**Kick-off: self-contained carton palletizer**

Packing halls with one or two lines are asking us for a palletizer that a forklift sets down, that runs the same day and that can move to another line next month. We will build a palletizing station: a jointed arm, its control cabinet and its base in one unit. It sells from our catalogue at a middle price. Cost matters, but a dropped carton costs us the customer.

**What it must do**
- Stack closed cartons of up to 30 kg, at least 8 a minute. The smallest is 400 x 300 x 200 mm.
- Take them from a conveyor at its front end and serve two pallets, one on each side, pushed hard against the station. Pallets are 1200 x 1200 x 140 mm. Stacks reach 1.6 m above the floor.
- Keep hold of the carton through a stop or a mains failure.

**What it must fit**
- Floor space of 2.1 x 1.5 m at most, without the pallets.
- 600 kg at most, carried on forks of up to 150 x 60 mm.
- Single-phase supply, 220 V 50 Hz, 4.5 kW; plant air at 6 bar.
- IP54: carton dust and the odd splash.
- Tool face to ISO 9409-1-63-4-M6, as customers bring their own tools.
- The plant supplies the guard. Its stop circuits and the conveyor's signals must plug in. The operator works from a screen on the station.

**How we build it**
We expect 150 stations a year. We are a machine builder of about 45 people, so only cheap tooling pays back, and our press brake can't close a deep channel. Major units should be finished and tested on the bench, then joined with a hoist.

---

Frame: z up from the floor, x = y = 0 on the arm's vertical axis, conveyor toward -x.

**Which cartons decide the arm**

1. **Reach.** A pallet stands against 20 mm spacers on the base's side and behind a front wing, so it begins 405 mm from the axis and at x = -398. The centre of its farthest 400 x 300 carton is then 1575 mm out. The gripper's lips hang 409 mm under the wrist, so the wrist works between 749 mm (first layer) and 2009 mm (top of a 1.6 m stack).

2. **Shoulder at 1368 mm, links of 945 and 910 mm.** This height is near the middle of that band, so the far bottom and far top cartons need about 1680 and 1690 mm of the 1855 mm available. A shoulder at 900 mm would need √(1564² + 1109²) = 1917 mm and miss the top. A lifting column would also work, but adds an axis that this reach doesn't need.

3. **Five axes.** Waist, shoulder, elbow, wrist pitch and tool turn. Levelling rods would save the wrist drive, but the upper arm sweeps 190° and a parallelogram lies flat once in every 180°. A sixth axis would only tilt cartons.

4. **Links side by side.** The forearm runs 166 mm beside the upper arm and folds past it to 150°. The nearest reach is 514 mm; the nearest carton centre is at 555 mm. The tool axis comes back to within 32 mm of the upper arm's plane, which keeps twist in the tube small.

**Holding the carton**

5. **21 bellows cups of 42 N.** They hold 882 N against 294 N of weight, a factor of 3. A clamp would need room between stacked cartons. Each cup has a 1 mm restrictor, so a few open cups don't lose the vacuum. The ejector sits in the gripper, and its suction valve is open without current.

6. **The cups limit the pace, not the motors.** Tipping loads the outer cups, so with a carton the controller keeps to 3 m/s² upward, 1.3 across the gripper and 2 along it. I estimate 10 cartons a minute.

**Torque, joint by joint**

7. **Hollow drives.** Frameless motor, reducer, brake and encoder share one hollow axis, and cables and air run through it. Motors beside the joints would need belts to tension and would stand out where cartons pass. Three motor sizes serve four joints; the tool has a standard 60 mm servo.

| Joint | Needs, estimated | Rated / peak, N m | Motor x ratio |
|---|---|---|---|
| Waist | 280 | 600 / 1500 | 9.8 x 153 |
| Shoulder | 1010 held, 1400 moving | 1100 / 2200 | 9.8 x 153 |
| Elbow | 400 held | 440 / 1000 | 4.6 x 121 |
| Wrist | 36 | 67 / 157 | 1.25 x 100 |
| Tool | 30 on its bearing, 91 allowed | 22 / 56 | 0.64 x 50 |

   The carton alone puts 30 x 9.81 x 1.855 = 546 N m on the shoulder; the arm adds the rest. The output bearings of waist, shoulder and elbow carry 2000, 2500 and 1200 N m.

8. **Brakes.** The shoulder's gives 16 x 153 = 2450 N m. The waist holds no weight, so its brake has only 1.2 N m: a strong one would throw the carton sideways.

9. **Arm structure.** Aluminium tubes, Ø120 x 8 and Ø100 x 6, are bonded and screwed to cast housings. The shoulder's peak puts 2200 N m / 74 cm³ = 30 N/mm² on the upper tube's free length. At its screw holes, the 1400 N m of work and a notch factor of 3 make 57, against about 97 that 6061-T6 bears in fatigue. Stiffness decides: 30 kg bends it by about 1.2 mm at the wrist, and the forearm's tube by 0.4 mm. The reducers' wind-up comes on top; it must be worked out from their makers' stiffness before we know how well cartons land.

10. **Ends of travel.** Waist, shoulder and elbow have a pin in the reducer that meets steel blocks. They are sized for the drive's peak torque, with little in hand, and not for a crash at full speed; the drives' safe position limits have to prevent that.

**A stand that travels**

11. **Column inside the cabinet.** A 200 x 200 x 8 steel tube carries the arm, so the 2 mm cabinet carries none of the arm's load. The waist drive, Ø140 at its reducer, hangs inside it. At 1010 N m the column tilts the wrist by about 0.25 mm.

12. **T-shaped base.** It is welded mostly from 10 mm plate, 770 mm wide beside the pallets and 1300 mm at the front wings. Side and wing form the corner that locates each pallet, with two welded spacers on the side and one behind the wing, and a sensor in each side sees it. Two fork pockets, 220 x 95 mm, lie about the deck's middle.

13. **Tipping.** With the arm out sideways, carton, gripper and wrist pull with 39 x 9.81 x 1.54 = 590 N m about the levelling screws, and the links bring this to roughly 800. The estimated 448 kg of base and cabinet resist with 448 x 9.81 x 0.315 = 1380 N m. That is at rest: the shoulder's brake, closing hard, can put 2450 N m on the column. So four tabs must anchor it for work, and their anchors have yet to be sized.

**Power, stops and cables**

14. **Supply.** 4500 W / 220 V = 20.5 A, so a C25 breaker and a 32 A plug. A buffer module keeps the 24 V alive for a controlled run-down if the mains fails. A stop runs the axes down first and cuts torque after 1.5 s. Three M12 sockets with different pin counts take guard, outside stop and conveyor.

15. **Twist.** The cables are made for 360° a metre; waist, shoulder and elbow ask 250, 320 and 150. The wrist has only 0.16 m for 180°, so motor cables go on there as loose cores and pairs.

**Making 150 a year**

- Base and column: laser-cut S235, bent where needed, and a sawn square tube, welded. The arm's seat is milled after welding.
- Cabinet: 2 mm DC01, laser-cut, folded and welded. The front bay's far side is a separate piece, as the brake can't close the channel.
- Six arm housings: A356 sand castings, machined from each end. Patterns are cheap; dies wouldn't pay back, and milling from solid would waste most of the block.
- Gripper body and ribbed shoulder cover: their own extrusions, as constant sections need only one die each.
- Caps, motor housings, ring, flange and stem: turned from 6061. Rotor shafts: C45, ground journals.
- Tool motor cover and cable combs: printed PA12.
- Bought: reducers, motors, brakes, encoders, bearings, cups, ejector, servo drives and switchgear.

**Assembly and service**

1. Weld and paint the base; fit tabs and pallet sensors.
2. Bolt and dowel the column to it; fit the mounting ring.
3. Finish the cabinet on the bench and lower it over the column. Plugged holes in its top still reach the ring's screws.
4. Build each hollow drive as a cartridge. Lower in the waist's, then bolt on the waist housing.
5. Bond the arm tubes in a jig that sets the axes; bolt in the drives. Fit the tool's housing, reducer and servo to the forearm, plug in its cables and air tubes, and test it.
6. Hoist on upper arm and forearm, feeding the cables through.
7. Fit the gripper, zero the joints at their notches and close the caps.

The screwed caps come off with two of their own screws as jacks. A stator is bonded in, so it is changed with its housing.

**Check against the brief**

- 30 kg: to be tested with the gripper level; by estimate, shoulder and elbow keep only 8 to 9% in hand, so the arm's parts must be weighed first. A 30 kg carton must not be held out sideways: with its centre 150 mm beyond the lips, the wrist would need about 178 N m, over its peak of 157, and the outer cups would let go. The controller must therefore keep the tool face level in every move, jogging included, whatever tool it carries; it may tilt only for setting up, with nothing held.
- 8 cartons a minute: 10 estimated, to be tested; tall cartons go slower.
- Pallets and 1.6 m stacks: reach met at near and far cartons. On the conveyor, a carton just past the front tabs is 692 + 80 + 200 = 972 mm out, so it is in reach too. The shoulder's cover sweeps 381 mm. Against the bare base a stack would begin at 385, so a carton that overhangs by 4 mm would get hit. The deck, at 150 mm, also stands 10 mm above a pallet, so a bottom carton that overhangs toward a front wing would land on its edge. I allow 15 mm of overhang: four 300 mm cartons in a row, each 5 mm over size, stand out 10 mm at either end, and 5 mm is for placing. The 20 mm spacers then leave 5 mm beside the deck and 405 - 15 - 381 = 9 mm beside the cover; cartons that overhang further must not be stacked. 1855 - 1690 = 165 mm of reach stays in hand.
- Carton kept: through a stop or mains failure, to be tested. Missed if a lifting axis's drive trips in mid-move: its brake closes hard and the carton may drop inside the guard. That axis must be slowed gently before its brake locks it, and the arm must not sink far meanwhile; this has to be worked out and tested with 30 kg.
- Floor space: met, 1897 x 1300 mm over the tabs, of 2100 x 1500; the arm reaches past this as it works.
- 600 kg: met by estimate, 540 kg; to be weighed.
- Forks: met, as the pockets of 220 x 95 mm take 150 x 60 mm. Running the same day and moving next month: not shown; levelling, anchoring and plugging in have to be timed.
- Supply, 4.5 kW: to be tested. Air at 6 bar: met by estimate; the arm's tube loses 0.6 bar, which leaves 5.4 for an ejector rated at 5. This must be measured at the gripper, and the tube widened if it falls short.
- IP54: to be tested; seams and deck lips rely on sealant, and the shoulder cover's gasket is clamped only about 1 mm wide inside its rods.
- Tool face: met, with four M6 and a Ø6 pin on Ø63, a Ø40 recess and a Ø80 face.
- Guard, conveyor and screen: met, by the three M12 sockets and a 13.3 inch touch screen. The arm doesn't limit its force, so it must not run without the guard.
- Bench-built units: met for cabinet, drives, upper arm and forearm. The tool's reducer and servo go onto the forearm at the bench and are tested there; fitted on the arm, they could be tried only after the hoist.
- Middle price and cheap tooling: not costed; parts, labour and tooling have to be priced for 150 a year before release. The tooling is six casting patterns with their core boxes, two extrusion dies and a few jigs.

The model that follows doesn't yet have the gentle stop for a lifting axis whose drive trips. We can't release the station until that is in, and until it, the level tool face and the pallet spacers are tested.

design.py (build123d, millimetres) builds the pieces and their assembly, and ends with product, the parts list, where each made piece names the folder of its shop programs. Its other words: bodies: what moves as one, the first standing still; joins: how the copies of a body hold; joints: a tree, each at 0 in the pose drawn; after: joints that move first; holds_by: the pair that keeps a setting, or hand, or load; stops: copies that meet at the end of a range; couples: gears, screws, belts and cables; cables: drawn only; order: each copy with the way it comes from, and how far; show: about six seconds of the product at work; yearly: how many are made in a year; spec: the ratings, loads, sizes and flows of such a product; drives: what moves each axis; tools: tool points with their payload; unit: two parts of one bought reducer or screw; tolerances: datums, sizes and fits that matter, by piece. Part 1 of 5:

FILE: design.py
import math
from collections import defaultdict
from dataclasses import dataclass, replace
from typing import NamedTuple

from build123d import *


# ---------------------------------------------------------------- axes
J1_SEAT_Z, J2_Z, UPPER_ARM, FOREARM = 1226, 1368, 945, 910
J3_Z = J2_Z + UPPER_ARM
UPPER_Y, FORE_Y, TOOL_Y = -212, -46, -180
J2_SEAT_Y, J3_SEAT_Y, J4_SEAT_Y = -122, -140, -104  # where each reducer's flange seats on its housing
J1_RANGE, J2_RANGE, J3_RANGE, WRIST_RANGE = 170, 95, 150, 180  # each way; the elbow's from straight
SHOULDER_STOP = J2_RANGE + 18  # degrees to the middle of each stop block; waist and elbow have one, opposite the middle of their range
JOINT_GAP = 1.5  # running gap between two links
SPOT = 2  # depth of a spot face in a cast floor
LEAD_IN = 0.8
EDGE_BREAK = 0.3  # on the cut edges of plates and panels that a hand meets: their blanks are brushed before folding and welding
BLEND = 4  # radius where a casting's branch meets its barrel
FIT, BOND, K5, DOWEL_SLIP = 0.04, 0.05, 0.01, 0.03  # on the diameter: clearance off a pilot, film of glue or paste round a ring, a journal's oversize, play round a dowel
P6, DIAMOND_PLAY = 0.02, 0.05  # a diamond pin: the oversize of its shank, the play over its lands

# ---------------------------------------------------------------- base
DECK_Z, PLATE, HEAVY = 150, 10, 20
BASE_FRONT, BASE_REAR, BASE_HALF = -692, 1045, 385
WING_REAR, WING_HALF, WING_FOOT, WING_LIFT = -418, 650, 470, 74
FORK_X, FORK_W, FORK_H, FORK_T, FORK_R = (-59, 398), 220, 95, 6, 8
RIB_Y = 180  # inner face of the two ribs
SENSOR_X, SENSOR_Z, SENSOR_WINDOW, SENSOR_BOLTS = -283, 84, (36, 54), [(x, y) for x in (-35, 35) for y in (-38, 0)]
SENSOR_PLATE, SENSOR_SCREWS, SENSOR_BODY = (92, 84, 6), [(0, -16), (0, 16)], (26, 46, PLATE)
DECK_WAYS = [(-215, -120), (-215, 120)]  # sensor cables
TAB, TAB_R, TAB_Y, TAB_BOLTS, TAB_BOLT_Z = 80, 12, 335, (-22, 22), 62
TAB_JACK, TAB_ANCHOR = (54, -20), (54, 18)
SPACER, SPACER_X, SPACER_Y, SPACER_Z = (70, 30, HEAVY), (-205, 700), 590, 115  # they hold a pallet off sides and wings, so that its cartons may overhang by 15, and end below its top

# ---------------------------------------------------------------- column
COLUMN, COLUMN_WALL, COLUMN_R, COLUMN_TOP = 200, 8, 16, 1166
FOOT, HEAD, GUSSET = (340, 360), 300, (64, 220)
FOOT_BOLTS = [(sx * x, sy * y) for x, y in ((146, 60), (60, 150)) for sx in (-1, 1) for sy in (-1, 1)]
FOOT_DOWELS, FOOT_DOWEL = [(140, 150), (-140, -150)], (12, 30)
HEAD_SEAT, HEAD_CLAMPS = 3, 256  # depth of the ring's seat in the head; square of the holes that hold the head on the mill
COLUMN_WINDOW, WINDOW_Z = 89, 650
HAND_HOLE, HAND_HOLE_Z = 114, 950  # to the waist drive's board and plugs
RING_FLANGE, RING_FLANGE_T, RING_PCD, RING_TOP = 280, 20, 250, 1244
RING_SCREWS, KEY_HOLE = 8, 25  # they stand outside the tube and its weld; over each, a plugged hole in the bay's top lets a key in

# ---------------------------------------------------------------- cabinet
SHEET, BEND_R = 2, 2
SETBACK = SHEET + BEND_R
CAB_FRONT, SEAM, CAB_REAR, CAB_HALF, CAB_TOP = -258, 141, 993, 220, 1205
LIP, RETURN = 26, 28
TOWER_FRONT, TOWER_REAR, TOWER_TOP, TOWER_R, NECK_Z, KNEE_Z = 550, 738, 1367, 55, 1298, 1057
BULGE_X, BULGE_HALF, BULGE_LAP = 1040, 160, 22
VISOR, VISOR_TIP, VISOR_LIP, VISOR_ANGLE = 132, 14, 46, 32
DOOR_X, DOOR_Z, DOOR_GAP, DOOR_DEEP = (202, 912), (198, 1003), 3, 16
STOP_DEEP, STOP_LIP, STOP_CLEAR = 20, 22, 2  # angle behind the door that carries its gasket
HINGE_Z, HINGE, HINGE_SCREWS = (321, 880), (44, 42, 7), (15, 12)
LOCK_X, LOCK_Z, LOCK_SCREWS = 866, 648, (-32, -108)
LIP_SCREW, SIDE_SCREWS_X, BAY_SCREWS_X, BAY_SCREWS_Y = 16, (180, 565, 950), (-218, 105), (-150, 150)
SEAM_SCREWS_Z, SEAM_SCREW_IN = (420, 780, 1100), 17
LAMP_AT, PANEL_HOLE = (634, -150), 22.5
AIR_AT, MAINS_AT = (-170, 506), (130, 415)  # y and z on the front wall
SOCKETS = {"Guard socket": (-60, 5), "Outside stop socket": (-10, 8), "Conveyor socket": (40, 12)}  # y beside the mains gland, and pins, so that no plug fits another's
SOCKET_THREAD, SOCKET_TAIL = 16, 15
SCREEN, SCREEN_CUT, SCREEN_SCREWS, SCREEN_DOWN = (340, 220), (310, 190), (325, 205), 140  # 13.3 inch
BUTTON_DOWN, BUTTON_Y, STOP_BUTTON_Y = 298, (-130, -70, -10, 50), 130
ISOLATOR_Z, ISOLATOR_SCREWS = 860, 52
FAN_Z, VENT_AT, GRILLE, GRILLE_CUT, GRILLE_SCREWS = 330, (640, 1130), 150, 124, 137
PANEL, PANEL_AT, PANEL_OFF, PANEL_BOLTS = (660, 750, 4), (557, 600), 20, (620, 710)  # electrical back plate
PANEL_Y = CAB_HALF - SHEET - PANEL_OFF - PANEL[2]
RAIL_X, RAIL_Z, RAIL_LENGTH, RAIL_SCREWS = 670, 500, 410, (-195, 195)  # EN 60715 top-hat rail 35 x 7.5
LANE_Z = WINDOW_Z  # the wiring runs here, between the upper two rows of gear
EARTH_Z, EARTH_STUD, CLIP_Z, FRAME_CLIP_X = 600, 12, 530, 170
LUG_HOLE, LUG_B, LUG_T, LUG_L, LUG_TUBE, LUG_INNER, LUG_BARREL = 5.3, 9.5, 1.7, 23, 5.5, 3.8, 8  # ring terminal 6 mm2, M5
LUG_END, EARTH_UP = LUG_L - LUG_B / 2, 1 + LUG_TUBE / 2  # where the wire leaves it
EARTH_X = {"Back plate": 255, "Far side": 190, "Bay far side": 100, "Door": 260, "Deck": 230}

# ---------------------------------------------------------------- arm
WAIST_D, SHOULDER_D, ELBOW_D, WRIST_D, TOOL_D = 190, 184, 148, 116, 108  # shoulder and elbow at their caps; behind these they widen to their reducers' flanges
SHOULDER_END_Y, SHOULDER_CAP_Y, ELBOW_END_Y, ROOT_END_Y, WRIST_END_Y = -304, -370, -294, 30, 16  # the shoulder's cap swings inside the base's width, clear of the stacks
WAIST_TOP, WAIST_BACK, WAIST_ROUND = 97, 101, 21  # above the shoulder axis; behind the waist axis
HOUSING_WALL = 11  # of the waist and shoulder housings and the forearm's root: nearly as thick as their caps' rims are cast, so that it feeds them
SHOULDER_COLLAR, ELBOW_COLLAR, ROOT_COLLAR = (172, 166, 58), (142, 120, 44), (126, 118, 42)  # diameter, end from the axis, socket depth
SHOULDER_ROOM, ROOT_ROOM = 186, 134  # the cored rooms at their floors; they narrow with the skin
ELBOW_CAP_BORE = 17  # its depth: it runs out in the cored room, so that no edge stands where the cables turn round
WRIST_STUB, WRIST_SPIGOT, FORE_NECK = 68, 48, 70
UPPER_TUBE, FORE_TUBE, TUBE_PLAY = (120, 8), (100, 6), 0.4  # drawn tubes, 0.35 either way on the diameter
TUBE_SCREW_ANGLES, TUBE_SCREW_IN = (70, 110, 250, 290), 22  # from the joint's axis; from the socket's mouth
SPIGOT_SCREW_ANGLES = (0, 110, 250)
DRAIN_Z, DRAIN_ANGLE = 48, 80  # the bright screw under the wrist's barrel, which closes a drain: from the reducer's seat, and from the branch
RIBS, RIB_DEPTH, RIBBED_BORE, ROD_WAY, RIBBED_SEAT, LID = 60, 3, 162, 5.5, (0.5, 8), 10  # the seat: how much is turned off the extruded bore, and how deep
CAP_SCREWS, CAP_SPIGOT, CAP_STEP, CAP_WALL, CORD = 6, 6, 3, 3, 1.5
MITRE_UP, COVER_TOP, COVER_WALL, COVER_PAD, TOOL_BOTTOM = 4, 60, 3, (84, 54), 98  # from the wrist's centre
COVER_SCREW_DOWN, ELBOW_FITTINGS = 12, [(-24, 34), (24, 34)]
FOAM, MITRE_GAP, SERVO_SQUEEZE = 3, 2, 0.8  # the cover's foam seals: free thickness, the gap to the housing, squeeze on the servo
J5_SEAT_DOWN = 69
J5_OD, J5_FT, J5_BODY, J5_DEPTH, J5_OUT, J5_OUT_D = 95, 8, 74, 25.5, 19, 62  # strain wave unit 20
J5_CASE, J5_OUTPUT, J5_REAR, J5_RECESS = (84, 8, 4), (29, 6, 5), (60, 4, 4), 44  # circle, screws, thread
ADAPTER_D, ADAPTER_T = 80, 12
SERVO, SERVO_PILOT, SERVO_PCD, SERVO_SHAFT, SERVO_FLANGE = 60, 50, 70, 14, 8  # 60 mm servo flange
SERVO_SHAFT_LENGTH, HUB_Z = 30, 4  # the wave generator's hub begins HUB_Z above the reducer's seat
SERVO_RED_TOP, SERVO_TOP, SERVO_CAP_D, SERVO_FLUTE = 97, 133, 52, 10
SERVO_SOCKET = (12, 8, 14)  # on its far side
FLANGE_D, FLANGE_T, FLANGE_PCD, FLANGE_RECESS, FLANGE_PIN = 80, 16, 63, 40, 6  # ISO 9409-1-63-4-M6
STEM_D, STEM_LENGTH, STEM_FLANGE_T, STEM_PCD, STEM_SEAT = 36, 193, 10, 23, 3
J5_DOWEL_R, STEM_DOWEL_R, FLANGE_NOTCH = 23, 12.5, -90
FLANGE_RECESS_DEPTH, FLANGE_SEAT, STEM_PILOT = 6, 2.5, 4
STEM_PLATE, STEM_PLATE_R, STEM_PLATE_BOLTS, STEM_SEAT_D = (115, 120, 16), 4, (92, 94), STEM_D + 0.1
GRIPPER, GRIPPER_WALL, GRIPPER_FLOOR, GRIPPER_PORTS = (288, 130, 50), 4, 6, (114, 34)
END_CAP, END_CAP_R, GASKET = (132, 54, 14), 5, 1
CUPS, CUP_PITCH, CUP_D, CUP_H = (7, 3), (43, 45), 40, 49
SUPPLY_AT, SENSE_AT = (-80, -24), (-130, -30)
EJECTOR_AT, EJECTOR_D, EJECTOR_LENGTH = (-SUPPLY_AT[1], -3), 22, 130  # it reaches from the far end cap to under the supply elbow
EJECTOR_FLANGE, EJECTOR_SCREWS, EJECTOR_HEAD = (44, 28, 5), [(-16.5, 0), (16.5, 0)], 10
FEED_PORT, FEED_DEEP, RESTRICTOR = 8.4, 7, 1  # the ejector's port for the supply elbow's spigot; the orifice of each cup
G18, G18_PITCH = 9.73, 0.907  # G1/8 port

PITCH = {2.5: 0.45, 3: 0.5, 4: 0.7, 5: 0.8, 6: 1, 8: 1.25, 10: 1.5, 12: 1.75, 16: 2, G18: G18_PITCH}
CLEAR = {2.5: 2.9, 3: 3.4, 4: 4.5, 5: 5.5, 6: 6.6, 8: 9, 10: 11, 12: 13.5, 16: 17.5}
HEAD_D = {2.5: 4.5, 3: 5.5, 4: 7, 5: 8.5, 6: 10, 8: 13, 10: 16, 12: 18, 16: 24}
SINK = {3: 6.5, 4: 8, 5: 9.5, 6: 11, 8: 14, 10: 18}
KEY_AF = {2.5: 2, 3: 2.5, 4: 3, 5: 4, 6: 5, 8: 6, 10: 8, 12: 10, 16: 14}


# ---------------------------------------------------------------- hollow drives
FLOOR, BEARING_W, SEAL_W, SHIELD_T, REGISTER, STANDOFF = 17, 7, 7, 9, 3, 12
BOARD_D, BOARD_BORE, BOARD_OPEN, BOARD_T, BOARD_PCD, BOARD_POSTS = 80, 38, 60, 1.6, 63, (72, 180, 288)
BOARD_PLUGS = {"in": 99, "encoder": 146, "brake": 208, "out": 261}  # degrees from the branch
BOARD_PLUG_R = 34
COMB_T, COMB_ARM, COMB_FAN, COMB_PLAY = 3, 7.5, 50, 0.6  # the cable comb: thickness, its arm's width, its fan's angle each way, play round a line
MOTOR_PLUG_ANGLE, MOTOR_PLUG_H, PLUG_EARS, PLUG_EAR_T, BRAKE_SCREW_ANGLE = 40, 20, 19.5, 6, 105
WINDING_GAP = 2  # of air round the 220 V end windings
TIE_ANGLE, ENCODER_RING_H, BRAKE_FLANGE = 10, 9, 6
TIE_OUT = {"Large": 6.5, "Medium": 6.5, "Small": 0}  # how far the tie rods stand out of the end shield for their nuts; the small motor is short enough for screws
FACE_GROOVE = (2, 1.15)  # width and depth, for the O-ring between motor housing and reducer
REAR_WALL, INNER_SEAL = 17, 13  # of a reducer's case; from the output's face to the lip seal on the input's front end
GREASE_ANGLES, GREASE_PLUG, GREASE_WAY = (210, 330), 8, 12  # ports M8 x 1 in a cycloidal reducer's rim: fresh grease goes in at one, the old comes out at the other; the way to them through the mounting ring
TUBE_FLANGE, TUBE_FLANGE_T, TUBE_SUNK = 9, 4, 0.5  # a cable tube's flange: its width, thickness, and how far it lies under the output's face
DOWEL_ANGLE, ZERO_ANGLE, ZERO_NOTCH = 90, 180, 3  # each flange is centred by its pilot and clocked by one diamond pin; the notches meet as the arm is drawn
STOP_OUT, STOP_GROOVE = 9, 17  # how far a stop pin stands out of its reducer; width of the groove that it runs in
STOP_FOOT, STOP_NOSE, STOP_SCREWS, STOP_PAD = (38, 14, 14), 9, (-12, 12), (14, 8)  # steel block: foot, nose's width, screws along it; the urethane pad on a screw's hole
WASHER = {12: (13, 24, 2.5), 10: (10.5, 20, 2), 8: (8.4, 16, 1.6)}  # ISO 7089


@dataclass(frozen=True)
class Drive:
    """A reducer with its servo motor, brake and encoder on one hollow axis. z = 0 is the seat of the reducer's flange, the motor lies toward +z."""
    size: str  # of the motor
    frame: str  # of the reducer
    od: float  # reducer: flange diameter and thickness, body's diameter and length behind the flange, the same before it, output proud of that, output diameter
    ft: float
    body: float
    depth: float
    nose_d: float
    nose: float
    proud: float
    out_d: float
    case: tuple  # circle, screws, thread, screw length: flange, output, the ties through end shield and motor housing, brake
    output: tuple
    ties: tuple
    brake_screws: tuple
    dowel: tuple  # diameter, length
    link_floor: float  # under the heads of the output screws
    shaft: float
    bore: float
    key: tuple  # width, length, depth of its seat: a DIN 6885 A section that the shaft's wall takes
    tube: tuple  # diameter, wall
    seal: float  # outside diameters of the shaft seal and the bearings
    bearing: float
    stator: float  # motor: diameter, stack, end winding, air gap diameter, rotor bore, bare rim
    stack: float
    wind: float
    gap_d: float
    rotor_bore: float
    rim: float
    can: float
    brake: tuple  # diameter, length, N m
    stop: tuple  # radius of the pin's path, pin, pin's length
    plug: tuple  # the motor's: depth, width, notch for its leads, amps
    ratio: int
    motor_nm: float
    rated: float
    peak: float
    moment: float  # that the output bearing carries
    gearing: str
    reducer_grams: tuple  # case, output, input
    grams: tuple  # stator, rotor; brake, hub
    magnet: float = 0  # the diameter of a brake that is smaller than its flange

    face = property(lambda s: -s.ft - s.nose - s.proud)
    skirt = property(lambda s: s.nose + s.proud - JOINT_GAP)  # how far the next link reaches over the output
    sleeve = property(lambda s: s.shaft + 10)
    journal = property(lambda s: s.shaft + 5)
    shaft_z = property(lambda s: s.depth - s.key[1])
    floor = property(lambda s: s.depth + FLOOR)
    stack_z = property(lambda s: s.floor + WINDING_GAP + s.wind)
    can_end = property(lambda s: s.stack_z + s.stack + s.wind + 6)
    brake_z = property(lambda s: s.can_end + SHIELD_T)
    back = property(lambda s: s.brake_z + s.brake[1])
    board_z = property(lambda s: s.back + STANDOFF)
    keys = property(lambda s: (s.depth + 4 - s.key[1] / 2, s.brake_z + s.brake[1] / 2))
    plug_r = property(lambda s: (s.brake[0] + 1 + s.plug[0]) / 2)
    lead_r = property(lambda s: s.stator / 2 - s.rim)
    brake_name = property(lambda s: "Waist" if s.magnet else s.size)
    disc_r = property(lambda s: (s.magnet or s.brake_screws[0]) / 2 - 4)
    face_seal = property(lambda s: s.seal + 12)  # inside diameter of the O-ring and its groove
    ring_d = property(lambda s: s.shaft + 9)
    tube_z = property(lambda s: s.face + TUBE_SUNK)
    tube_length = property(lambda s: s.back + 10 - s.tube_z)


# Each cycloidal reducer has the flange and the ratings of stock units of its class; its stop pin, pin holes, grease ports and zero notch are ordered with it. Their inside is left out
LARGE = Drive("Large", "Large", 183, 18, 140, 60, 0, 0, 5, 128, (162, 12, 8, 25), (100, 12, 10, 35), (123.5, 6, 4, 125), (96, 3, 4, 30), (8, 24), 17,
              45, 37, (4, 22, 2.5), (35, 1), 70, 65, 115, 60, 6.5, 87, 72, 4.3, 132, (108, 24, 16), (81, 10, 24), (13, 32, 10, 40),
              153, 9.8, 600, 1500, 2000, "cycloidal reducer, hollow shaft,", (4100, 5000, 750), (2650, 740, 1150, 210))
HEAVY_DUTY = replace(LARGE, frame="Shoulder", od=212, body=170, case=(192, 12, 8, 25), stop=(82, 14, 24), rated=1100, peak=2200, moment=2500, reducer_grams=(8200, 5000, 750))
WAIST_DRIVE = replace(LARGE, brake=(108, 24, 1.2), brake_screws=(96, 3, 4, 12), magnet=80, grams=(2650, 740, 620, 170))  # the waist holds no weight, and a strong brake would throw the carton
MEDIUM = Drive("Medium", "Medium", 160, 14, 126, 22, 114, 22, 4, 104, (144, 12, 6, 20), (80, 12, 8, 25), (106, 6, 3, 90), (80, 3, 3, 25), (6, 16), 13,
               35, 29, (3, 18, 1.8), (27, 1), 58, 52, 100, 30, 6, 75, 62, 4, 112, (90, 20, 8), (69, 12, 20), (13, 28, 8, 25),
               121, 4.6, 440, 1000, 1200, "cycloidal reducer, hollow shaft,", (2800, 2500, 360), (1060, 280, 670, 120))
SMALL = Drive("Small", "Small", 115, 9, 90, 27.5, 90, 8, 4, 76, (102, 12, 4, 12), (57, 12, 4, 16), (76, 6, 3, 70), (60, 3, 3, 20), (4, 10), 7,
              30, 25, (3, 10, 1.6), (23, 1), 52, 47, 70, 18, 5, 51, 40, 3.5, 82, (70, 15, 2), (), (8, 18, 6, 10),
              100, 1.25, 67, 157, 156, "strain wave reducer, hollow unit 25,", (1000, 700, 200), (330, 95, 275, 60))
DRIVES = LARGE, MEDIUM, SMALL
WAIST_BUFFER = 16  # urethane sleeve on the waist's pin, whose range leaves no room for pads


class Cap(NamedTuple):
    d: float
    height: float
    opening: float
    pcd: float
    thread: float
    screw: float  # its length
    boss: float


JOINT_CAP = Cap(ELBOW_D, 14, 132, 140, 3, 20, 132)
WRIST_CAP = Cap(WRIST_D, 25, 102, 109, 3, 30, 101)
SHOULDER_LID = Cap(SHOULDER_D, LID, RIBBED_BORE, 171, 4, 76, 159)


class Gear(NamedTuple):
    """A unit on the back plate: width, height and depth, x and z of its middle, and whether it clips on the rail."""
    size: tuple
    at: tuple
    rail: bool
    bought: str
    grams: float
    finish: str


GEAR = {
    "Waist servo drive": Gear((90, 170, 180), (300, 830), False, "servo drive 220 V 2.5 kW, 13 A, 39 A peak, EtherCAT, safe torque off, safe position limit", 1900, "dark grey plastic"),
    "Shoulder servo drive": Gear((90, 170, 180), (405, 830), False, "servo drive 220 V 3 kW, 16 A, 40 A peak, EtherCAT, safe torque off, safe position limit", 2100, "dark grey plastic"),
    "Elbow servo drive": Gear((70, 170, 170), (500, 830), False, "servo drive 220 V 1 kW, 7.6 A, 23 A peak, EtherCAT, safe torque off, safe position limit", 1400, "dark grey plastic"),
    "Wrist servo drive": Gear((50, 170, 150), (578, 830), False, "servo drive 220 V 400 W, 2.8 A, 10 A peak, EtherCAT, safe torque off, safe position limit", 900, "dark grey plastic"),
    "Tool servo drive": Gear((50, 170, 150), (648, 830), False, "servo drive 220 V 200 W, 1.6 A, 5.8 A peak, EtherCAT, safe torque off, safe position limit", 900, "dark grey plastic"),
    "Motion controller": Gear((160, 170, 150), (780, 830), False, "PLC and motion controller 24 V 20 W, EtherCAT, RS-485, 32 inputs, 32 outputs", 1300, "black plastic"),
    "Braking resistor": Gear((60, 200, 30), (270, 420), False, "braking resistor 30 ohm 500 W, aluminium clad, with thermal cut-out", 700, "aluminium"),
    "Valve block": Gear((90, 80, 70), (390, 330), False, "solenoid valve block 2 x 2/2, suction normally open, blow-off normally shut, 24 V 3 W, G1/4, with vacuum switch", 520, "aluminium"),
    "Filter regulator": Gear((60, 160, 70), (520, 330), False, "air filter regulator G1/4, 6 bar, with shut-off valve", 480, "light grey plastic"),
    "Mains filter": Gear((70, 110, 60), (420, 500), False, "mains filter 250 V 30 A", 650, "zinc steel"),
    "Drive fuses": Gear((90, 80, 70), (680, 330), False, "fuse block for five 10 x 38 fuses, 250 V: 16 A, 16 A, 10 A, 6 A, 4 A", 330, "white plastic"),
    "Buffer module": Gear((120, 130, 120), (795, 330), False, "capacitor buffer module 24 V 10 A, 4 kJ, with mains failure contact", 1500, "aluminium"),
    "Circuit protector": Gear((41, 80, 95), (490, RAIL_Z), True, "electronic fuse 24 V, six channels: 3 A, 4 A, 1 A, 3 A, 1 A, 1 A", 170, "grey plastic"),
    "Terminal block": Gear((70, 60, 70), (550, RAIL_Z), True, "distribution terminal block L, N, PE, 250 V 41 A", 220, "grey plastic"),
    "Second contactor": Gear((45, 80, 90), (612, RAIL_Z), True, "contactor 32 A, coil 24 V, mirror contacts", 420, "light grey plastic"),
    "First contactor": Gear((45, 80, 90), (662, RAIL_Z), True, "contactor 32 A, coil 24 V, mirror contacts", 420, "light grey plastic"),
    "Safety relay": Gear((45, 100, 115), (712, RAIL_Z), True, "configurable safety relay 24 V, three two-channel inputs, contacts 6 A, at once and delayed, manual reset", 260, "yellow plastic"),
    "Power supply": Gear((63, 120, 115), (772, RAIL_Z), True, "power supply 230 V to 24 V 240 W, 10 A, fused", 1000, "aluminium"),
    "Circuit breaker": Gear((36, 84, 72), (828, RAIL_Z), True, "circuit breaker 2-pole C25, 230 V", 240, "white plastic"),
}
GEAR_EAR = 9  # a unit's two screws lie this far beyond its ends


# ================================================================ features
UP, DOWN = (Align.CENTER, Align.CENTER, Align.MIN), (Align.CENTER, Align.CENTER, Align.MAX)
X, Y, Z = Vector(1, 0, 0), Vector(0, 1, 0), Vector(0, 0, 1)


def frame(origin, z=Z, x=X):
    return Plane(origin, x_dir=x, z_dir=z).location


def under(z=0):
    """A face that looks toward -z."""
    return frame((0, 0, z), -Z)


def polar(r, angle):
    return r * math.cos(math.radians(angle)), r * math.sin(math.radians(angle))


def circle(pcd, count, start=None):
    return [polar(pcd / 2, (180 / count if start is None else start) + 360 * k / count) for k in range(count)]


def round_at(pcd, angles, turn=0):
    return [polar(pcd / 2, a + turn) for a in angles]


def corners(w, h):
    return [(sx * w / 2, sy * h / 2) for sx, sy in ((-1, -1), (1, -1), (1, 1), (-1, 1))]


def on(face, points):
    return [face * Pos(x, y) for x, y in points]


def radial(face, d, depth, angles):
    """Mouths round a cylinder of diameter d, depth below its end face."""
    return [face * frame((*polar(d / 2, a), -depth), (*polar(1, a), 0), Z) for a in angles]


def chamfered(points):
    """An outline whose corners (r, z, c) are chamfered by c."""
    out = []
    for k, (r, z, *c) in enumerate(points):
        for other in (points[k - 1], points[(k + 1) % len(points)]) if c else ():
            way = Vector(other[0] - r, other[1] - z).normalized()
            out.append((r + way.X * c[0], z + way.Y * c[0]))
        out += [] if c else [(r, z)]
    return out


def turned(outline, at=Location(), mode=Mode.ADD):
    with BuildSketch(Plane.XZ) as half:
        Polygon(*chamfered(outline), align=None)
    revolve(half.sketch.moved(at), Axis(at.position, Plane(at).z_dir), mode=mode)


def ring(inside, outside, z0, z1, c=0):
    edge = (c,) if c else ()
    return [(inside / 2, z0), (outside / 2, z0, *edge), (outside / 2, z1, *edge), (inside / 2, z1)]


def rounded_outline(points, plane=Plane.XY):
    """A sketch through points; a corner (x, y, r) is rounded."""
    with BuildSketch(plane) as outline:
        Polygon(*[p[:2] for p in points], align=None)
        for x, y, r in (p for p in points if len(p) > 2):
            fillet(outline.vertices().sort_by_distance((x, y, 0))[0], r)
    return outline.sketch


def bent(points, t, plane, r=BEND_R):
    """The section of a sheet whose one face follows points, with the metal to the left of them; a point's third value is its own inside radius."""
    path = [Vector(p[0], p[1]) for p in points]
    ways = [(b - a).normalized() for a, b in zip(path, path[1:])]
    near, far = [], []
    for k, p in enumerate(path):
        a, b = ways[max(k - 1, 0)], ways[min(k, len(ways) - 1)]
        q = p + Z.cross(a + b) * (t / (1 + a.dot(b)))
        inside, left = points[k][2] if len(points[k]) > 2 else r, a.cross(b).Z > 0
        radii = [(inside + t * left,), (inside + t * (not left),)] if 0 < k < len(ways) else [(), ()]
        near.append((p.X, p.Y, *radii[0]))
        far.append((q.X, q.Y, *radii[1]))
    return rounded_outline(near + far[::-1], plane)


def break_edges(t, size):
    """Chamfers the edges where the two sides of a sheet meet its outline and its windows."""
    normals = defaultdict(list)
    for face in faces() if size else ():
        for edge in face.edges():
            normals[edge].append(face.normal_at(edge @ 0.5))
    if cut := [e for e, n in normals.items() if abs(n[0].dot(n[-1])) < 0.1 and abs(e.length - t) > 0.01 and not (e.is_closed and e.radius <= KEY_HOLE)]:
        chamfer(cut, size)


def flange(start, end, out, up, height, angle=90, edge=0):
    """A flange on the mould line start to end, which lies in the sheet's face that is outside the bend. out leads off the sheet, up is the way it folds."""
    start, end = Vector(start), Vector(end)
    plane = Plane(start, x_dir=out, z_dir=Vector(out).cross(up))
    with BuildPart(mode=Mode.PRIVATE) as leaf:
        extrude(bent([(-SETBACK - 1, 0), (0, 0), polar(height, angle)], SHEET, plane), (end - start).length, dir=(end - start).normalized())
        break_edges(SHEET, edge)
    add(leaf.part)


class Holes(NamedTuple):
    """Like holes, with z out of the metal at each mouth. kind: plain, tapped (blind), threaded (through), reamed (blind) or fitted (reamed through)."""
    places: list
    d: float
    depth: float
    kind: str = "plain"
    sink: tuple = ()  # counterbore: diameter, depth
    cone: float = 0  # countersink: diameter
    fine: float = 0  # pitch, if not coarse

    pitch = property(lambda s: s.fine or PITCH[s.d])
    core = property(lambda s: round((s.d - (s.pitch if s.kind in ("tapped", "threaded") else 0.2 * (s.kind in ("reamed", "fitted")))) * 20 + 0.01) / 20)
    drilled = property(lambda s: s.depth + (round(2.5 * s.pitch, 1) if s.kind == "tapped" else 0.6 if s.kind == "reamed" else 0))

    def seats(self):
        """Where the screws' heads bear."""
        return [p * Pos(0, 0, -self.sink[1] if self.sink else 0) for p in self.places]

    def threads(self):
        return [{"male": False, "d": self.d, "pitch": self.pitch, "from": list(p.position), "to": list((p * Pos(0, 0, -self.depth)).position)} for p in self.places]


def dowel_hole(face, r, angle, dowel, slip=False):
    """It takes half of a diamond pin: pressed in, or with slip to slide over it. Its x points away from the pilot."""
    return Holes([face * Rot(0, 0, angle) * Pos(r, 0)], dowel[0], dowel[1] / 2 + 0.5 * slip, "reamed")


def drill(*patterns, points=True):
    """Cuts the holes; blind ones go on at the drill's size and end in its point of 140 degrees."""
    for h in patterns:
        mouth = [(h.sink[0] / 2, 0), (h.sink[0] / 2, -h.sink[1]), (h.d / 2, -h.sink[1])] if h.sink else [(h.cone / 2, 0), (h.d / 2, (h.d - h.cone) / 2)] if h.cone else [(h.d / 2, 0)]
        blind = points and h.kind in ("tapped", "reamed")
        foot = [(h.core / 2, -h.depth), (h.core / 2, -h.drilled), (0, -h.drilled - h.core / 2 * math.tan(math.radians(20)))] if blind else [(0, -h.depth)]
        with BuildPart(mode=Mode.PRIVATE) as tool:
            turned([(0, 0), *mouth, (h.d / 2, -h.depth), *foot])
        with Locations(*h.places):
            add(tool.part, mode=Mode.SUBTRACT)


def plate(outline, t, holes=(), windows=()):
    """A flat sheet on z = 0, with round holes (x, y, d) and windows (x, y, w, h, r)."""
    extrude(rounded_outline(outline), t, dir=Z)
    pierce(Plane.XY, t, holes, windows)


def pierce(plane, t, holes=(), windows=()):
    """Holes and windows through a sheet that lies from the plane to t above it."""
    if holes or windows:
        with BuildSketch(plane) as cuts:
            for x, y, d in holes:
                with Locations((x, y)):
                    Circle(d / 2)
            for x, y, w, h, r in windows:
                with Locations((x, y)):
                    RectangleRounded(w, h, r)
        extrude(cuts.sketch, t, dir=plane.z_dir, mode=Mode.SUBTRACT)


def box(w, h, r=0):
    return [(x, y, r) if r else (x, y) for x, y in corners(w, h)]


def sized(points, d, x=0, y=0):
    return [(x + u, y + v, d) for u, v in points]


# ================================================================ base
SKIRT_H = DECK_Z - PLATE
INNER_HALF, WING_INNER = BASE_HALF - PLATE, WING_HALF - PLATE
LIP_SCREWS = [(x, s * (CAB_HALF + LIP_SCREW)) for x in SIDE_SCREWS_X for s in (-1, 1)]
BAY_SCREWS = [(x, s * (CAB_HALF + LIP_SCREW)) for x in BAY_SCREWS_X for s in (-1, 1)] + [(CAB_FRONT - LIP_SCREW, y) for y in BAY_SCREWS_Y]
DECK_HOLES = Holes(on(Pos(0, 0, PLATE), LIP_SCREWS + BAY_SCREWS), 6, PLATE, "threaded")
END_HOLES = Holes(on(Pos(0, 0, PLATE), [(s * TAB_Y + u, TAB_BOLT_Z) for s in (-1, 1) for u in TAB_BOLTS]), 10, PLATE, "threaded")
DECK_GLANDS = Holes(on(Pos(0, 0, PLATE), DECK_WAYS), 12, PLATE, "threaded", fine=1.5)
RIB_GLAND = Holes([Pos(SENSOR_X, SENSOR_Z, PLATE)], 12, PLATE, "threaded", fine=1.5)
PAD_HOLES = Holes(on(Pos(0, 0, HEAVY), FOOT_BOLTS), 16, HEAVY, "threaded")
TAB_HOLES = Holes(on(Pos(0, 0, PLATE), [TAB_JACK]), 12, PLATE, "threaded")
SENSOR_HOLES = Holes(on(Pos(0, 0, SENSOR_PLATE[2]), SENSOR_BOLTS), 6, SENSOR_PLATE[2], "threaded")
SENSOR_MOUNT = Holes(on(Pos(0, 0, SENSOR_PLATE[2]), SENSOR_SCREWS), CLEAR[3], SENSOR_PLATE[2])
DECK_DOWELS, FOOT_DOWEL_HOLES = [Holes(on(Pos(0, 0, t), FOOT_DOWELS), FOOT_DOWEL[0], t, "fitted") for t in (PLATE, HEAVY)]  # reamed as one when the column stands
HEAD_FLOOR = Pos(0, 0, HEAVY - HEAD_SEAT)
HEAD_HOLES = [Holes(on(HEAD_FLOOR, circle(RING_PCD, RING_SCREWS)), 12, HEAVY - HEAD_SEAT, "threaded"), dowel_hole(HEAD_FLOOR, RING_PCD / 2, DOWEL_ANGLE, LARGE.dowel)]


def make_deck(edge=EDGE_BREAK):
    half = [(BASE_FRONT, -WING_HALF, 3), (WING_REAR, -WING_HALF, 3), (WING_REAR, -BASE_HALF), (BASE_REAR, -BASE_HALF, 3)]
    with BuildPart() as deck:
        plate(half + [(x, -y, *r) for x, y, *r in reversed(half)], PLATE, sized(FOOT_BOLTS, 18))
        break_edges(PLATE, edge)
        drill(DECK_HOLES, DECK_GLANDS, DECK_DOWELS)
    return deck.part


def notched(x0, x1, w, h, r):
    """A plate on edge, with a notch over each fork."""
    notches = [p for x in FORK_X for p in ((x - w / 2, 0), (x - w / 2, h, r), (x + w / 2, h, r), (x + w / 2, 0))]
    return [(x0, 0), *notches, (x1, 0), (x1, SKIRT_H), (x0, SKIRT_H)]


def make_skirt(edge=EDGE_BREAK):
    with BuildPart() as skirt:
        plate(notched(WING_REAR, BASE_REAR, FORK_W, FORK_H, FORK_R), PLATE, sized(SENSOR_BOLTS, 8, SENSOR_X, SENSOR_Z), [(SENSOR_X, SENSOR_Z, *SENSOR_WINDOW, 5)])
        break_edges(PLATE, edge)
    return skirt.part


def make_base_rib():
    with BuildPart() as rib:
        plate(notched(BASE_FRONT + PLATE, BASE_REAR - PLATE, FORK_W + 2 * FORK_T, FORK_H + FORK_T, FORK_R + FORK_T), PLATE)
        drill(RIB_GLAND)
    return rib.part


def make_front_plate(edge=EDGE_BREAK):
    with BuildPart() as front:
        plate([(-WING_FOOT, 0), (WING_FOOT, 0), (WING_INNER, WING_LIFT), (WING_INNER, SKIRT_H), (-WING_INNER, SKIRT_H), (-WING_INNER, WING_LIFT)], PLATE)
        break_edges(PLATE, edge)
        drill(END_HOLES)
    return front.part


def make_rear_plate(edge=EDGE_BREAK):
    with BuildPart() as rear:
        plate([(-INNER_HALF, 0), (INNER_HALF, 0), (INNER_HALF, SKIRT_H), (-INNER_HALF, SKIRT_H)], PLATE)
        break_edges(PLATE, edge)
        drill(END_HOLES)
    return rear.part


def make_wing_side(edge=EDGE_BREAK):
    with BuildPart() as side:
        plate([(INNER_HALF, 0), (WING_FOOT, 0), (WING_INNER, WING_LIFT), (WING_INNER, SKIRT_H), (INNER_HALF, SKIRT_H)], PLATE)
        break_edges(PLATE, edge)
    return side.part


def make_wing_end(edge=EDGE_BREAK):
    with BuildPart() as end:
        plate(box(WING_REAR - BASE_FRONT, SKIRT_H - WING_LIFT), PLATE)
        break_edges(PLATE, edge)
    return end.part


def make_fork_tunnel(edge=EDGE_BREAK):
    with BuildPart() as tunnel:
        extrude(bent([(-FORK_W / 2, 0), (-FORK_W / 2, FORK_H), (FORK_W / 2, FORK_H), (FORK_W / 2, 0)], FORK_T, Plane.XZ, FORK_R), INNER_HALF, both=True)
        break_edges(FORK_T, edge)
    return tunnel.part


def make_column_pad():
    with BuildPart() as pad:
        plate(box(FOOT[0], 2 * RIB_Y, 10), HEAVY, sized(FOOT_DOWELS, 18))
        drill(PAD_HOLES)
    return pad.part


def make_anchor_tab(edge=EDGE_BREAK):
    with BuildPart() as tab:
        extrude(bent([(0, TAB), (0, 0), (TAB, 0)], PLATE, Plane.XZ, TAB_R), TAB / 2, both=True)
        break_edges(PLATE, edge)
        pierce(Plane.YZ, PLATE, [(y, TAB_BOLT_Z, 12) for y in TAB_BOLTS])
        pierce(Plane.XY, PLATE, [(*TAB_ANCHOR, 14)])
        drill(TAB_HOLES)
    return tab.part


def make_sensor_plate(edge=EDGE_BREAK):
    w, h, t = SENSOR_PLATE
    with BuildPart() as bracket:
        plate([(x, y - 10, r) for x, y, r in box(w, h, 4)], t, [(0, 0, 10)])
        break_edges(t, edge)
        drill(SENSOR_HOLES, SENSOR_MOUNT)
    return bracket.part


def make_pallet_spacer(edge=EDGE_BREAK):
    with BuildPart() as spacer:
        plate(box(*SPACER[:2]), SPACER[2])
        break_edges(SPACER[2], edge)
    return spacer.part


# ================================================================ column
COLUMN_LENGTH = COLUMN_TOP + HEAD_SEAT - DECK_Z - 2 * HEAVY
HEAD_CLAMP_HOLES = Holes(on(Pos(0, 0, HEAVY), corners(HEAD_CLAMPS, HEAD_CLAMPS)), CLEAR[6], HEAVY)
COLUMN_HOLES = [Holes([frame((COLUMN / 2, 0, z - DECK_Z - HEAVY), X, Z)], d, COLUMN_WALL) for z, d in ((WINDOW_Z, COLUMN_WINDOW), (HAND_HOLE_Z, HAND_HOLE))]


def make_column_tube():
    with BuildPart() as tube:
        with BuildSketch():
            RectangleRounded(COLUMN, COLUMN, COLUMN_R)
            RectangleRounded(COLUMN - 2 * COLUMN_WALL, COLUMN - 2 * COLUMN_WALL, COLUMN_R - COLUMN_WALL, mode=Mode.SUBTRACT)
        extrude(amount=COLUMN_LENGTH)
        drill(*COLUMN_HOLES)
    return tube.part


def make_column_foot():
    with BuildPart() as foot:
        plate(box(*FOOT, 15), HEAVY, sized(FOOT_BOLTS, 19))
        drill(FOOT_DOWEL_HOLES)
    return foot.part


def make_column_head():
    """The ring's seat is milled after welding."""
    r = RING_FLANGE / 2
    with BuildPart() as head:
        plate(box(HEAD, HEAD, 25), HEAVY, [(0, 0, LARGE.body + 6)])
        turned([(0, 0), (r, 0), (r, HEAD_SEAT - LEAD_IN), (r + LEAD_IN, HEAD_SEAT), (0, HEAD_SEAT)], HEAD_FLOOR, Mode.SUBTRACT)
        drill(*HEAD_HOLES, HEAD_CLAMP_HOLES)
    return head.part


def make_gusset():
    w, h = GUSSET
    with BuildPart() as gusset:
        plate([(12, 0), (w, 0), (w, 15), (12, h), (0, h), (0, 12)], PLATE)
    return gusset.part


# ================================================================ cabinet
# A bead of sealant closes the seams, the lips on the deck and the gap round the mounting ring; it is left out
SLOPE = Vector(CAB_REAR - TOWER_REAR, 0, KNEE_Z - NECK_Z).normalized()
CONSOLE = frame((TOWER_REAR, 0, NECK_Z), SLOPE.cross(Y), SLOPE)  # on the slope's top edge: x runs down it, z out of it
INSIDE_HALF = CAB_HALF - SHEET
DOOR_W, DOOR_H = DOOR_X[1] - DOOR_X[0] - 2 * DOOR_GAP, DOOR_Z[1] - DOOR_Z[0] - 2 * DOOR_GAP
DOOR_MID = (sum(DOOR_X) / 2, sum(DOOR_Z) / 2)
HINGE_X = DOOR_X[0] + DOOR_GAP / 2
FRAME_LEAF_SCREWS = [(HINGE_X - HINGE_SCREWS[0], z + s * HINGE_SCREWS[1]) for z in HINGE_Z for s in (-1, 1)]
DOOR_LEAF_SCREWS = [(HINGE_X + HINGE_SCREWS[0], z) for _, z in FRAME_LEAF_SCREWS]
STOP_LONG, STOP_SHORT = DOOR_Z[1] - DOOR_Z[0] + 2 * (STOP_CLEAR + SHEET), DOOR_X[1] - DOOR_X[0] + 2 * (STOP_CLEAR + SHEET - STOP_LIP) - 1
GEAR_SCREWS = {name: [(g.at[0], g.at[1] + s * (g.size[1] / 2 + GEAR_EAR)) for s in (-1, 1)] for name, g in GEAR.items() if not g.rail}
RAIL_POINTS = [(RAIL_X + u, RAIL_Z) for u in RAIL_SCREWS]
PANEL_HOLES = Holes(on(Pos(-PANEL_AT[0], -PANEL_AT[1], PANEL[2]), sum(GEAR_SCREWS.values(), []) + RAIL_POINTS), 4, PANEL[2], "threaded")
CLINCH_HOLE, GLAND_HOLE = 6.4, 20.2


def side_wall(side, holes, windows, edge):
    """A side of the cabinet at y = side x CAB_HALF, with its lip on the deck and its return at the seam."""
    outer, inner, inward = side * CAB_HALF, side * INSIDE_HALF, Y * -side
    face = Plane.XZ.offset(-max(outer, inner))
    outline = [(SEAM + SETBACK, DECK_Z + SETBACK), (CAB_REAR, DECK_Z + SETBACK), (CAB_REAR, KNEE_Z), (TOWER_REAR, NECK_Z), (TOWER_REAR, TOWER_TOP),
               (TOWER_FRONT, TOWER_TOP, SETBACK), (TOWER_FRONT, CAB_TOP, TOWER_R), (SEAM + SETBACK, CAB_TOP)]
    extrude(rounded_outline(outline, face), SHEET, dir=-Y)
    pierce(face, SHEET, holes, windows)
    break_edges(SHEET, edge)
    flange((SEAM + 2 * SETBACK, inner, DECK_Z), (CAB_REAR, inner, DECK_Z), -Z, -inward, LIP + SHEET, edge=edge)
    flange((SEAM, outer, DECK_Z + 2 * SETBACK), (SEAM, outer, CAB_TOP - 3), -X, inward, RETURN, edge=edge)
    pierce(Plane.XY.offset(DECK_Z), SHEET, [(x, y, 8) for x, y in LIP_SCREWS if y * side > 0])
    pierce(Plane.YZ.offset(SEAM), SHEET, [(side * (CAB_HALF - SEAM_SCREW_IN), z, 7) for z in SEAM_SCREWS_Z])


def make_door_side(edge=EDGE_BREAK):
    with BuildPart() as side:
        side_wall(-1, sized(FRAME_LEAF_SCREWS, 5), [(*DOOR_MID, DOOR_W + 2 * DOOR_GAP, DOOR_H + 2 * DOOR_GAP, 1)], edge)
    return side.part


def make_far_side(edge=EDGE_BREAK):
    with BuildPart() as side:
        side_wall(1, sized(corners(GRILLE_SCREWS, GRILLE_SCREWS), CLEAR[4], *VENT_AT), [(*VENT_AT, GRILLE_CUT, GRILLE_CUT, 2)], edge)
    return side.part


def make_roof(edge=EDGE_BREAK):
    with BuildPart() as roof:
        extrude(bent([(TOWER_REAR, TOWER_TOP), (TOWER_FRONT, TOWER_TOP), (TOWER_FRONT, CAB_TOP, TOWER_R), (SEAM, CAB_TOP)], SHEET, Plane.XZ), INSIDE_HALF, both=True)
        break_edges(SHEET, edge)
        pierce(Plane.XY.offset(TOWER_TOP - SHEET), SHEET, [(*LAMP_AT, PANEL_HOLE)])
    return roof.part


def make_console_panel(edge=EDGE_BREAK):
    buttons = [(BUTTON_DOWN, y, PANEL_HOLE) for y in (*BUTTON_Y, STOP_BUTTON_Y)]
    with BuildPart() as console:
        extrude(bent([(CAB_REAR, KNEE_Z), (TOWER_REAR, NECK_Z), (TOWER_REAR, TOWER_TOP - SHEET)], SHEET, Plane.XZ), INSIDE_HALF, both=True)
        break_edges(SHEET, edge)
        pierce(Plane(CONSOLE).offset(-SHEET), SHEET, buttons + sized(corners(*SCREEN_SCREWS[::-1]), CLEAR[4], SCREEN_DOWN), [(SCREEN_DOWN, 0, *SCREEN_CUT[::-1], 2)])
    return console.part


def make_rear_panel(edge=EDGE_BREAK):
    half = [(CAB_REAR - BULGE_LAP, -INSIDE_HALF), (CAB_REAR + 1, -INSIDE_HALF), (BULGE_X, -BULGE_HALF)]
    screws = sized(corners(ISOLATOR_SCREWS, ISOLATOR_SCREWS), CLEAR[4], 0, ISOLATOR_Z) + sized(corners(GRILLE_SCREWS, GRILLE_SCREWS), CLEAR[4], 0, FAN_Z)
    with BuildPart() as rear:
        extrude(bent(half + [(x, -y) for x, y in reversed(half)], SHEET, Plane.XY.offset(DECK_Z)), KNEE_Z - SHEET - DECK_Z, dir=Z)
        break_edges(SHEET, edge)
        pierce(Plane.YZ.offset(BULGE_X - SHEET), SHEET, screws + [(0, ISOLATOR_Z, 48)], [(0, FAN_Z, GRILLE_CUT, GRILLE_CUT, 2)])
    return rear.part


def make_rear_top(edge=EDGE_BREAK):
    with BuildPart() as top:
        plate([(0, -INSIDE_HALF), (BULGE_X - CAB_REAR, -BULGE_HALF, SETBACK), (BULGE_X - CAB_REAR, BULGE_HALF, SETBACK), (0, INSIDE_HALF)], SHEET)
        break_edges(SHEET, edge)
    return top.part


def make_visor(edge=EDGE_BREAK):
    half, deep = CAB_HALF - SETBACK, TOWER_TOP - NECK_Z
    lip = polar(VISOR_LIP, VISOR_ANGLE)
    with BuildPart() as visor:
        extrude(bent([(0, -SHEET), (VISOR, -SHEET), (VISOR + lip[0], lip[1] - SHEET)], SHEET, Plane.XZ), half, both=True)
        fillet(visor.edges().filter_by(lambda e: e.center().X > VISOR + lip[0] - SHEET and e.length < 2 * SHEET), 8)
        break_edges(SHEET, edge)
        with BuildPart():
            for side in (-1, 1):
                flange((0, side * CAB_HALF, 0), (VISOR - 6, side * CAB_HALF, 0), Y * side, -Z, deep)
            with BuildSketch(Plane.XZ):  # the cheeks taper
                Polygon((0, -deep + 2), (0, -deep - 1), (VISOR, -deep - 1), (VISOR, -VISOR_TIP + 2), align=None)
            extrude(amount=CAB_HALF, both=True, mode=Mode.SUBTRACT)
            break_edges(SHEET, edge)
    return visor.part


def make_door(edge=EDGE_BREAK):
    """Its outside lies on z = 0, its rim toward -z."""
    # The rim's corners are welded shut and ground after folding; they are drawn open
    w, h = DOOR_W / 2, DOOR_H / 2
    holes = sized(DOOR_LEAF_SCREWS, CLEAR[4]) + [(LOCK_X, LOCK_Z, PANEL_HOLE)] + [(LOCK_X, LOCK_Z + v, CLEAR[4]) for v in LOCK_SCREWS]
    with BuildPart() as door:
        Box(DOOR_W - 2 * SETBACK, DOOR_H - 2 * SETBACK, SHEET, align=DOWN)
        break_edges(SHEET, edge)
        for s in (-1, 1):
            flange((s * w, SETBACK + 0.5 - h, 0), (s * w, h - SETBACK - 0.5, 0), X * s, -Z, DOOR_DEEP, edge=edge)
            flange((SETBACK + 0.5 - w, s * h, 0), (w - SETBACK - 0.5, s * h, 0), Y * s, -Z, DOOR_DEEP, edge=edge)
        pierce(Plane.XY.offset(-SHEET), SHEET, [(x - DOOR_MID[0], z - DOOR_MID[1], d) for x, z, d in holes])
    return door.part


def make_door_stop(length):
    with BuildPart() as stop:
        extrude(bent([(0, 0), (0, -STOP_DEEP), (STOP_LIP, -STOP_DEEP)], SHEET, Plane.XZ), length / 2, both=True)
    return stop.part


def make_door_stop_rail():
    """Its lip ends at the uprights' lips; its web runs on under them to their webs, and closes the channel."""
    # The corners are welded shut, with their bend reliefs; these are drawn open
    near, far, deep = STOP_SHORT / 2, (DOOR_X[1] - DOOR_X[0]) / 2 + STOP_CLEAR, STOP_DEEP - SHEET
    root = SETBACK + SHEET - STOP_DEEP + 0.5
    tab = [(near - 1, 0), (far, 0), (far, -deep, BEND_R + 0.5), (near + SHEET, -deep), (near + SHEET, root, 0.9), (near, root, 0.9), (near, root - SHEET), (near - 1, root - SHEET)]
    with BuildPart() as rail:
        add(make_door_stop(STOP_SHORT))
        for side in (-1, 1):
            extrude(rounded_outline([(side * y, *rest) for y, *rest in tab], Plane.YZ), SHEET, dir=X)
    return rail.part


def bay_wall(side, corner, edge):
    """A side of the front bay with its return at the seam and its lip on the deck; corner: how it goes on at the front."""
    low, top = DECK_Z + SETBACK, CAB_TOP - SHEET
    run = [(SEAM, side * (CAB_HALF - RETURN)), (SEAM, side * CAB_HALF), (CAB_FRONT, side * CAB_HALF), *corner]
    extrude(bent(run[::side], SHEET, Plane.XY.offset(low)), top - low, dir=Z)
    break_edges(SHEET, edge)
    flange((CAB_FRONT + 2 * SETBACK, side * INSIDE_HALF, DECK_Z), (SEAM - 2 * SETBACK, side * INSIDE_HALF, DECK_Z), -Z, Y * side, LIP + SHEET, edge=edge)
    pierce(Plane.YZ.offset(SEAM - SHEET), SHEET, [(side * (CAB_HALF - SEAM_SCREW_IN), z, CLINCH_HOLE) for z in SEAM_SCREWS_Z])

def make_bay_cover(edge=EDGE_BREAK):
    with BuildPart() as cover:
        bay_wall(-1, [(CAB_FRONT, INSIDE_HALF)], edge)
        flange((CAB_FRONT + SHEET, 2 * SETBACK - CAB_HALF, DECK_Z), (CAB_FRONT + SHEET, CAB_HALF - 2 * SETBACK, DECK_Z), -Z, -X, LIP + SHEET, edge=edge)
        pierce(Plane.XY.offset(DECK_Z), SHEET, sized(BAY_SCREWS, 8))
        pierce(Plane.YZ.offset(CAB_FRONT), SHEET, [(*AIR_AT, PANEL_HOLE), (*MAINS_AT, GLAND_HOLE), *[(y, MAINS_AT[1], SOCKET_THREAD + 0.2) for y, _ in SOCKETS.values()]])
    return cover.part


def make_bay_far_side(edge=EDGE_BREAK):  # a piece of its own, since the brake can't close so deep a channel
    with BuildPart() as side:
        bay_wall(1, [], edge)
        pierce(Plane.XY.offset(DECK_Z), SHEET, sized(BAY_SCREWS, 8))
    return side.part


def make_bay_top(edge=EDGE_BREAK):
    with BuildPart() as top:
        plate([(CAB_FRONT, -CAB_HALF, SETBACK), (SEAM, -CAB_HALF, SETBACK), (SEAM, CAB_HALF, SETBACK), (CAB_FRONT, CAB_HALF)], SHEET, [(0, 0, WAIST_D + 4), *sized(circle(RING_PCD, RING_SCREWS), KEY_HOLE)])
        break_edges(SHEET, edge)
    return top.part


def make_back_plate():
    with BuildPart() as back:
        plate(box(*PANEL[:2], 6), PANEL[2], sized(corners(*PANEL_BOLTS), 10))
        drill(PANEL_HOLES)
    return back.part


# ================================================================ cast housings
class End(NamedTuple):
    """A machined end of a casting. face: z points out of it; d: its diameter; bores: (diameter, depth), widest first; neck: the cored opening's diameter and length;
    spigot: diameter and length; groove: the radius of the stop pin's path, and the angles of the stop blocks; notch: the angle of the zero notch."""
    face: Location
    d: float
    bores: tuple
    neck: tuple
    spigot: tuple = ()
    groove: tuple = ()
    notch: tuple = ()

    def blocks(self):
        """On the floor of each stop block's pocket, with x along the groove."""
        return [self.face * Rot(0, 0, a) * Pos(self.groove[0], 0, -STOP_OUT - STOP_FOOT[2]) * Rot(0, 0, 90) for a in self.groove[1:]]


class Casting(NamedTuple):
    """A barrel along z with a branch along x: outlines (r, z) about their frames, of the skin, of the cored room, and of the pads that stand in it."""
    skin: list
    room: list
    ends: list
    holes: list
    spots: list = []  # spot faces under the screws' heads, cut from inside
    pads: list = []


def rod(d, z0, z1):
    return ring(0, d, z0, z1)


def taper(d0, d1, z0, z1, *edge):
    return [(0, z0), (d0 / 2, z0, *edge), (d1 / 2, z1, *edge), (0, z1)]


def branch(z, way=1):
    return frame((0, 0, z), X * way, Z)


def case_holes(drive, face):
    pcd, count, m, length = drive.case
    return Holes(on(face, circle(pcd, count)), m, length - drive.ft + m + 2.5, "tapped")


def case_dowel(drive, seat):
    """seat: the reducer's own frame."""
    return dowel_hole(seat * under(), drive.case[0] / 2, -DOWEL_ANGLE, drive.dowel)


def cap_holes(cap, face):
    return Holes(on(face, circle(cap.pcd, CAP_SCREWS, 30)), cap.thread, 10.5, "tapped")


def cap_end(cap, face, d=None, lip=12):
    return End(face, d or cap.d, ((cap.opening, lip),), (cap.opening - 6, lip))


class Output(NamedTuple):
    """The end of a link that is bolted on a reducer's output, with its holes and the spot faces behind them."""
    end: End
    screws: Holes
    spots: Holes
    dowel: Holes
    stop_screws: list


def output_end(drive, face, d, pin=0, blocks=()):
    """pin: the angle at which the reducer's x axis lies, as the arm is drawn; blocks: the angles of the stop blocks."""
    pcd, count, m, _ = drive.output
    bores = ((drive.nose_d + 3, drive.skirt - REGISTER),) * bool(drive.nose) + ((drive.out_d, drive.skirt),)
    end = End(face, d, bores, (drive.tube[0] + 8, drive.skirt + drive.link_floor + SPOT), groove=(drive.stop[0], *blocks) if blocks else (), notch=(pin + ZERO_ANGLE,))
    seat, inside = face * Pos(0, 0, -drive.skirt), face * under(-drive.skirt - drive.link_floor - SPOT)
    return Output(end, Holes(on(seat, circle(pcd, count)), CLEAR[m], drive.link_floor + SPOT), Holes(on(inside, circle(pcd, count)), WASHER[m][1] + 2 if m in WASHER else SINK[m], SPOT),
                  dowel_hole(seat, pcd / 2, pin + DOWEL_ANGLE, drive.dowel), [Holes([at * Pos(x, 0) for at in end.blocks() for x in STOP_SCREWS], 6, 14.5, "tapped")] if blocks else [])


def socket_end(collar, tube, z, m):
    """A socket for an arm tube, and the holes of the countersunk screws that lock it."""
    d, reach, depth = collar
    face = branch(z) * Pos(0, 0, reach)
    return (End(face, d, ((tube[0] + TUBE_PLAY, depth),), (tube[0] - 2 * tube[1], reach)),
            Holes(radial(face, d, TUBE_SCREW_IN, TUBE_SCREW_ANGLES), CLEAR[m], (d - tube[0]) / 2 + 1, cone=2.24 * m + 1))


WAIST_AXIS, WAIST_OUT, WAIST_FLOOR = J2_Z - J1_SEAT_Z + LARGE.face, -J2_SEAT_Y + LARGE.face, LARGE.link_floor + SPOT  # the shoulder's axis and output face, from the waist's output
WAIST_FOOT = output_end(LARGE, under(-LARGE.skirt), WAIST_D, -90, (90,))
WAIST_SIDE = output_end(HEAVY_DUTY, branch(WAIST_AXIS) * Pos(0, 0, WAIST_OUT + LARGE.skirt), WAIST_D - 4, 0, (-SHOULDER_STOP, SHOULDER_STOP))
ROOT_FOOT, TOOL_FOOT = output_end(MEDIUM, under(-MEDIUM.skirt), MEDIUM.od, 90, (0,)), output_end(SMALL, under(-SMALL.skirt), WRIST_D, -90)
WAIST_EARTH = frame((-30, 0, WAIST_FLOOR + 3), Z, Y) * Rot(0, 0, -20)  # a bare boss on the floor for the earth wire's lug


def waist_casting():
    z, top, r, boss = WAIST_AXIS, WAIST_AXIS + WAIST_TOP, WAIST_D / 2, WAIST_EARTH.position
    roof, back = Pos(0, 0, top), branch(z, -1) * Pos(0, 0, WAIST_BACK)
    skin = [(Location(), [(0, -LARGE.skirt), (r, -LARGE.skirt), (r, top - 11), (r - WAIST_ROUND, top - 6, 3), (r - WAIST_ROUND, top), (0, top)]),
            (branch(z), rod(WAIST_SIDE.end.d, 0, WAIST_OUT + LARGE.skirt)), (branch(z, -1), rod(JOINT_CAP.d, 0, WAIST_BACK))]
    room = [(Location(), ring(0, WAIST_D - 2 * HOUSING_WALL, WAIST_FLOOR, top - 15, 6)), (branch(z), ring(0, LARGE.out_d + 8, 0, WAIST_OUT - WAIST_FLOOR, 4)), (branch(z, -1), rod(JOINT_CAP.opening - 6, 0, WAIST_BACK - 12))]
    pads = [(branch(z), taper(LARGE.out_d, LARGE.out_d + 2 * WAIST_FLOOR, WAIST_OUT - WAIST_FLOOR, WAIST_OUT)),  # flat under all of the shoulder's screws
            (Pos(0, -r - 60, 0), [(0, 0), (89, 0), (89, WAIST_FLOOR), (86, WAIST_FLOOR + 3), (86, 39), (66, 59), (0, 59)]),  # behind the stop block
            (Pos(boss.X, boss.Y, 0), [(0, 0), (10, 0), (10, WAIST_FLOOR), (7, boss.Z), (7, boss.Z + SPOT), (0, boss.Z + SPOT)])]  # for the earth
    ends = [WAIST_FOOT.end, WAIST_SIDE.end, cap_end(JOINT_CAP, roof, WAIST_D - 2 * WAIST_ROUND, 15), End(back, JOINT_CAP.d, ((JOINT_CAP.opening, CAP_SPIGOT + 2),), (JOINT_CAP.opening - 6, 12))]
    holes = [h for output in (WAIST_FOOT, WAIST_SIDE) for h in (output.screws, output.dowel, *output.stop_screws)] + [cap_holes(JOINT_CAP, roof), cap_holes(JOINT_CAP, back)]
    earth = Holes([Pos(boss.X, boss.Y, 0) * under()], 5, boss.Z + SPOT, "threaded", sink=(6.5, 10))
    return Casting(skin, room, ends, holes + [earth], [WAIST_FOOT.spots, WAIST_SIDE.spots, Holes([WAIST_EARTH * Pos(0, 0, SPOT)], 18, SPOT)], pads)


def cored_room(d0, d1, floor, rim, cap):
    """From a flange to a cap's rim. It is chamfered under a rim that stands in; else it runs out in the stock of the rim's bore."""
    top = [(d1 / 2, rim, 3), (0, rim)] if d1 > cap.opening else [(d1 / 2, rim), (cap.opening / 2 - 3, rim + 3), (0, rim + 3)]
    return [(0, floor), (d0 / 2, floor, 3), *top]
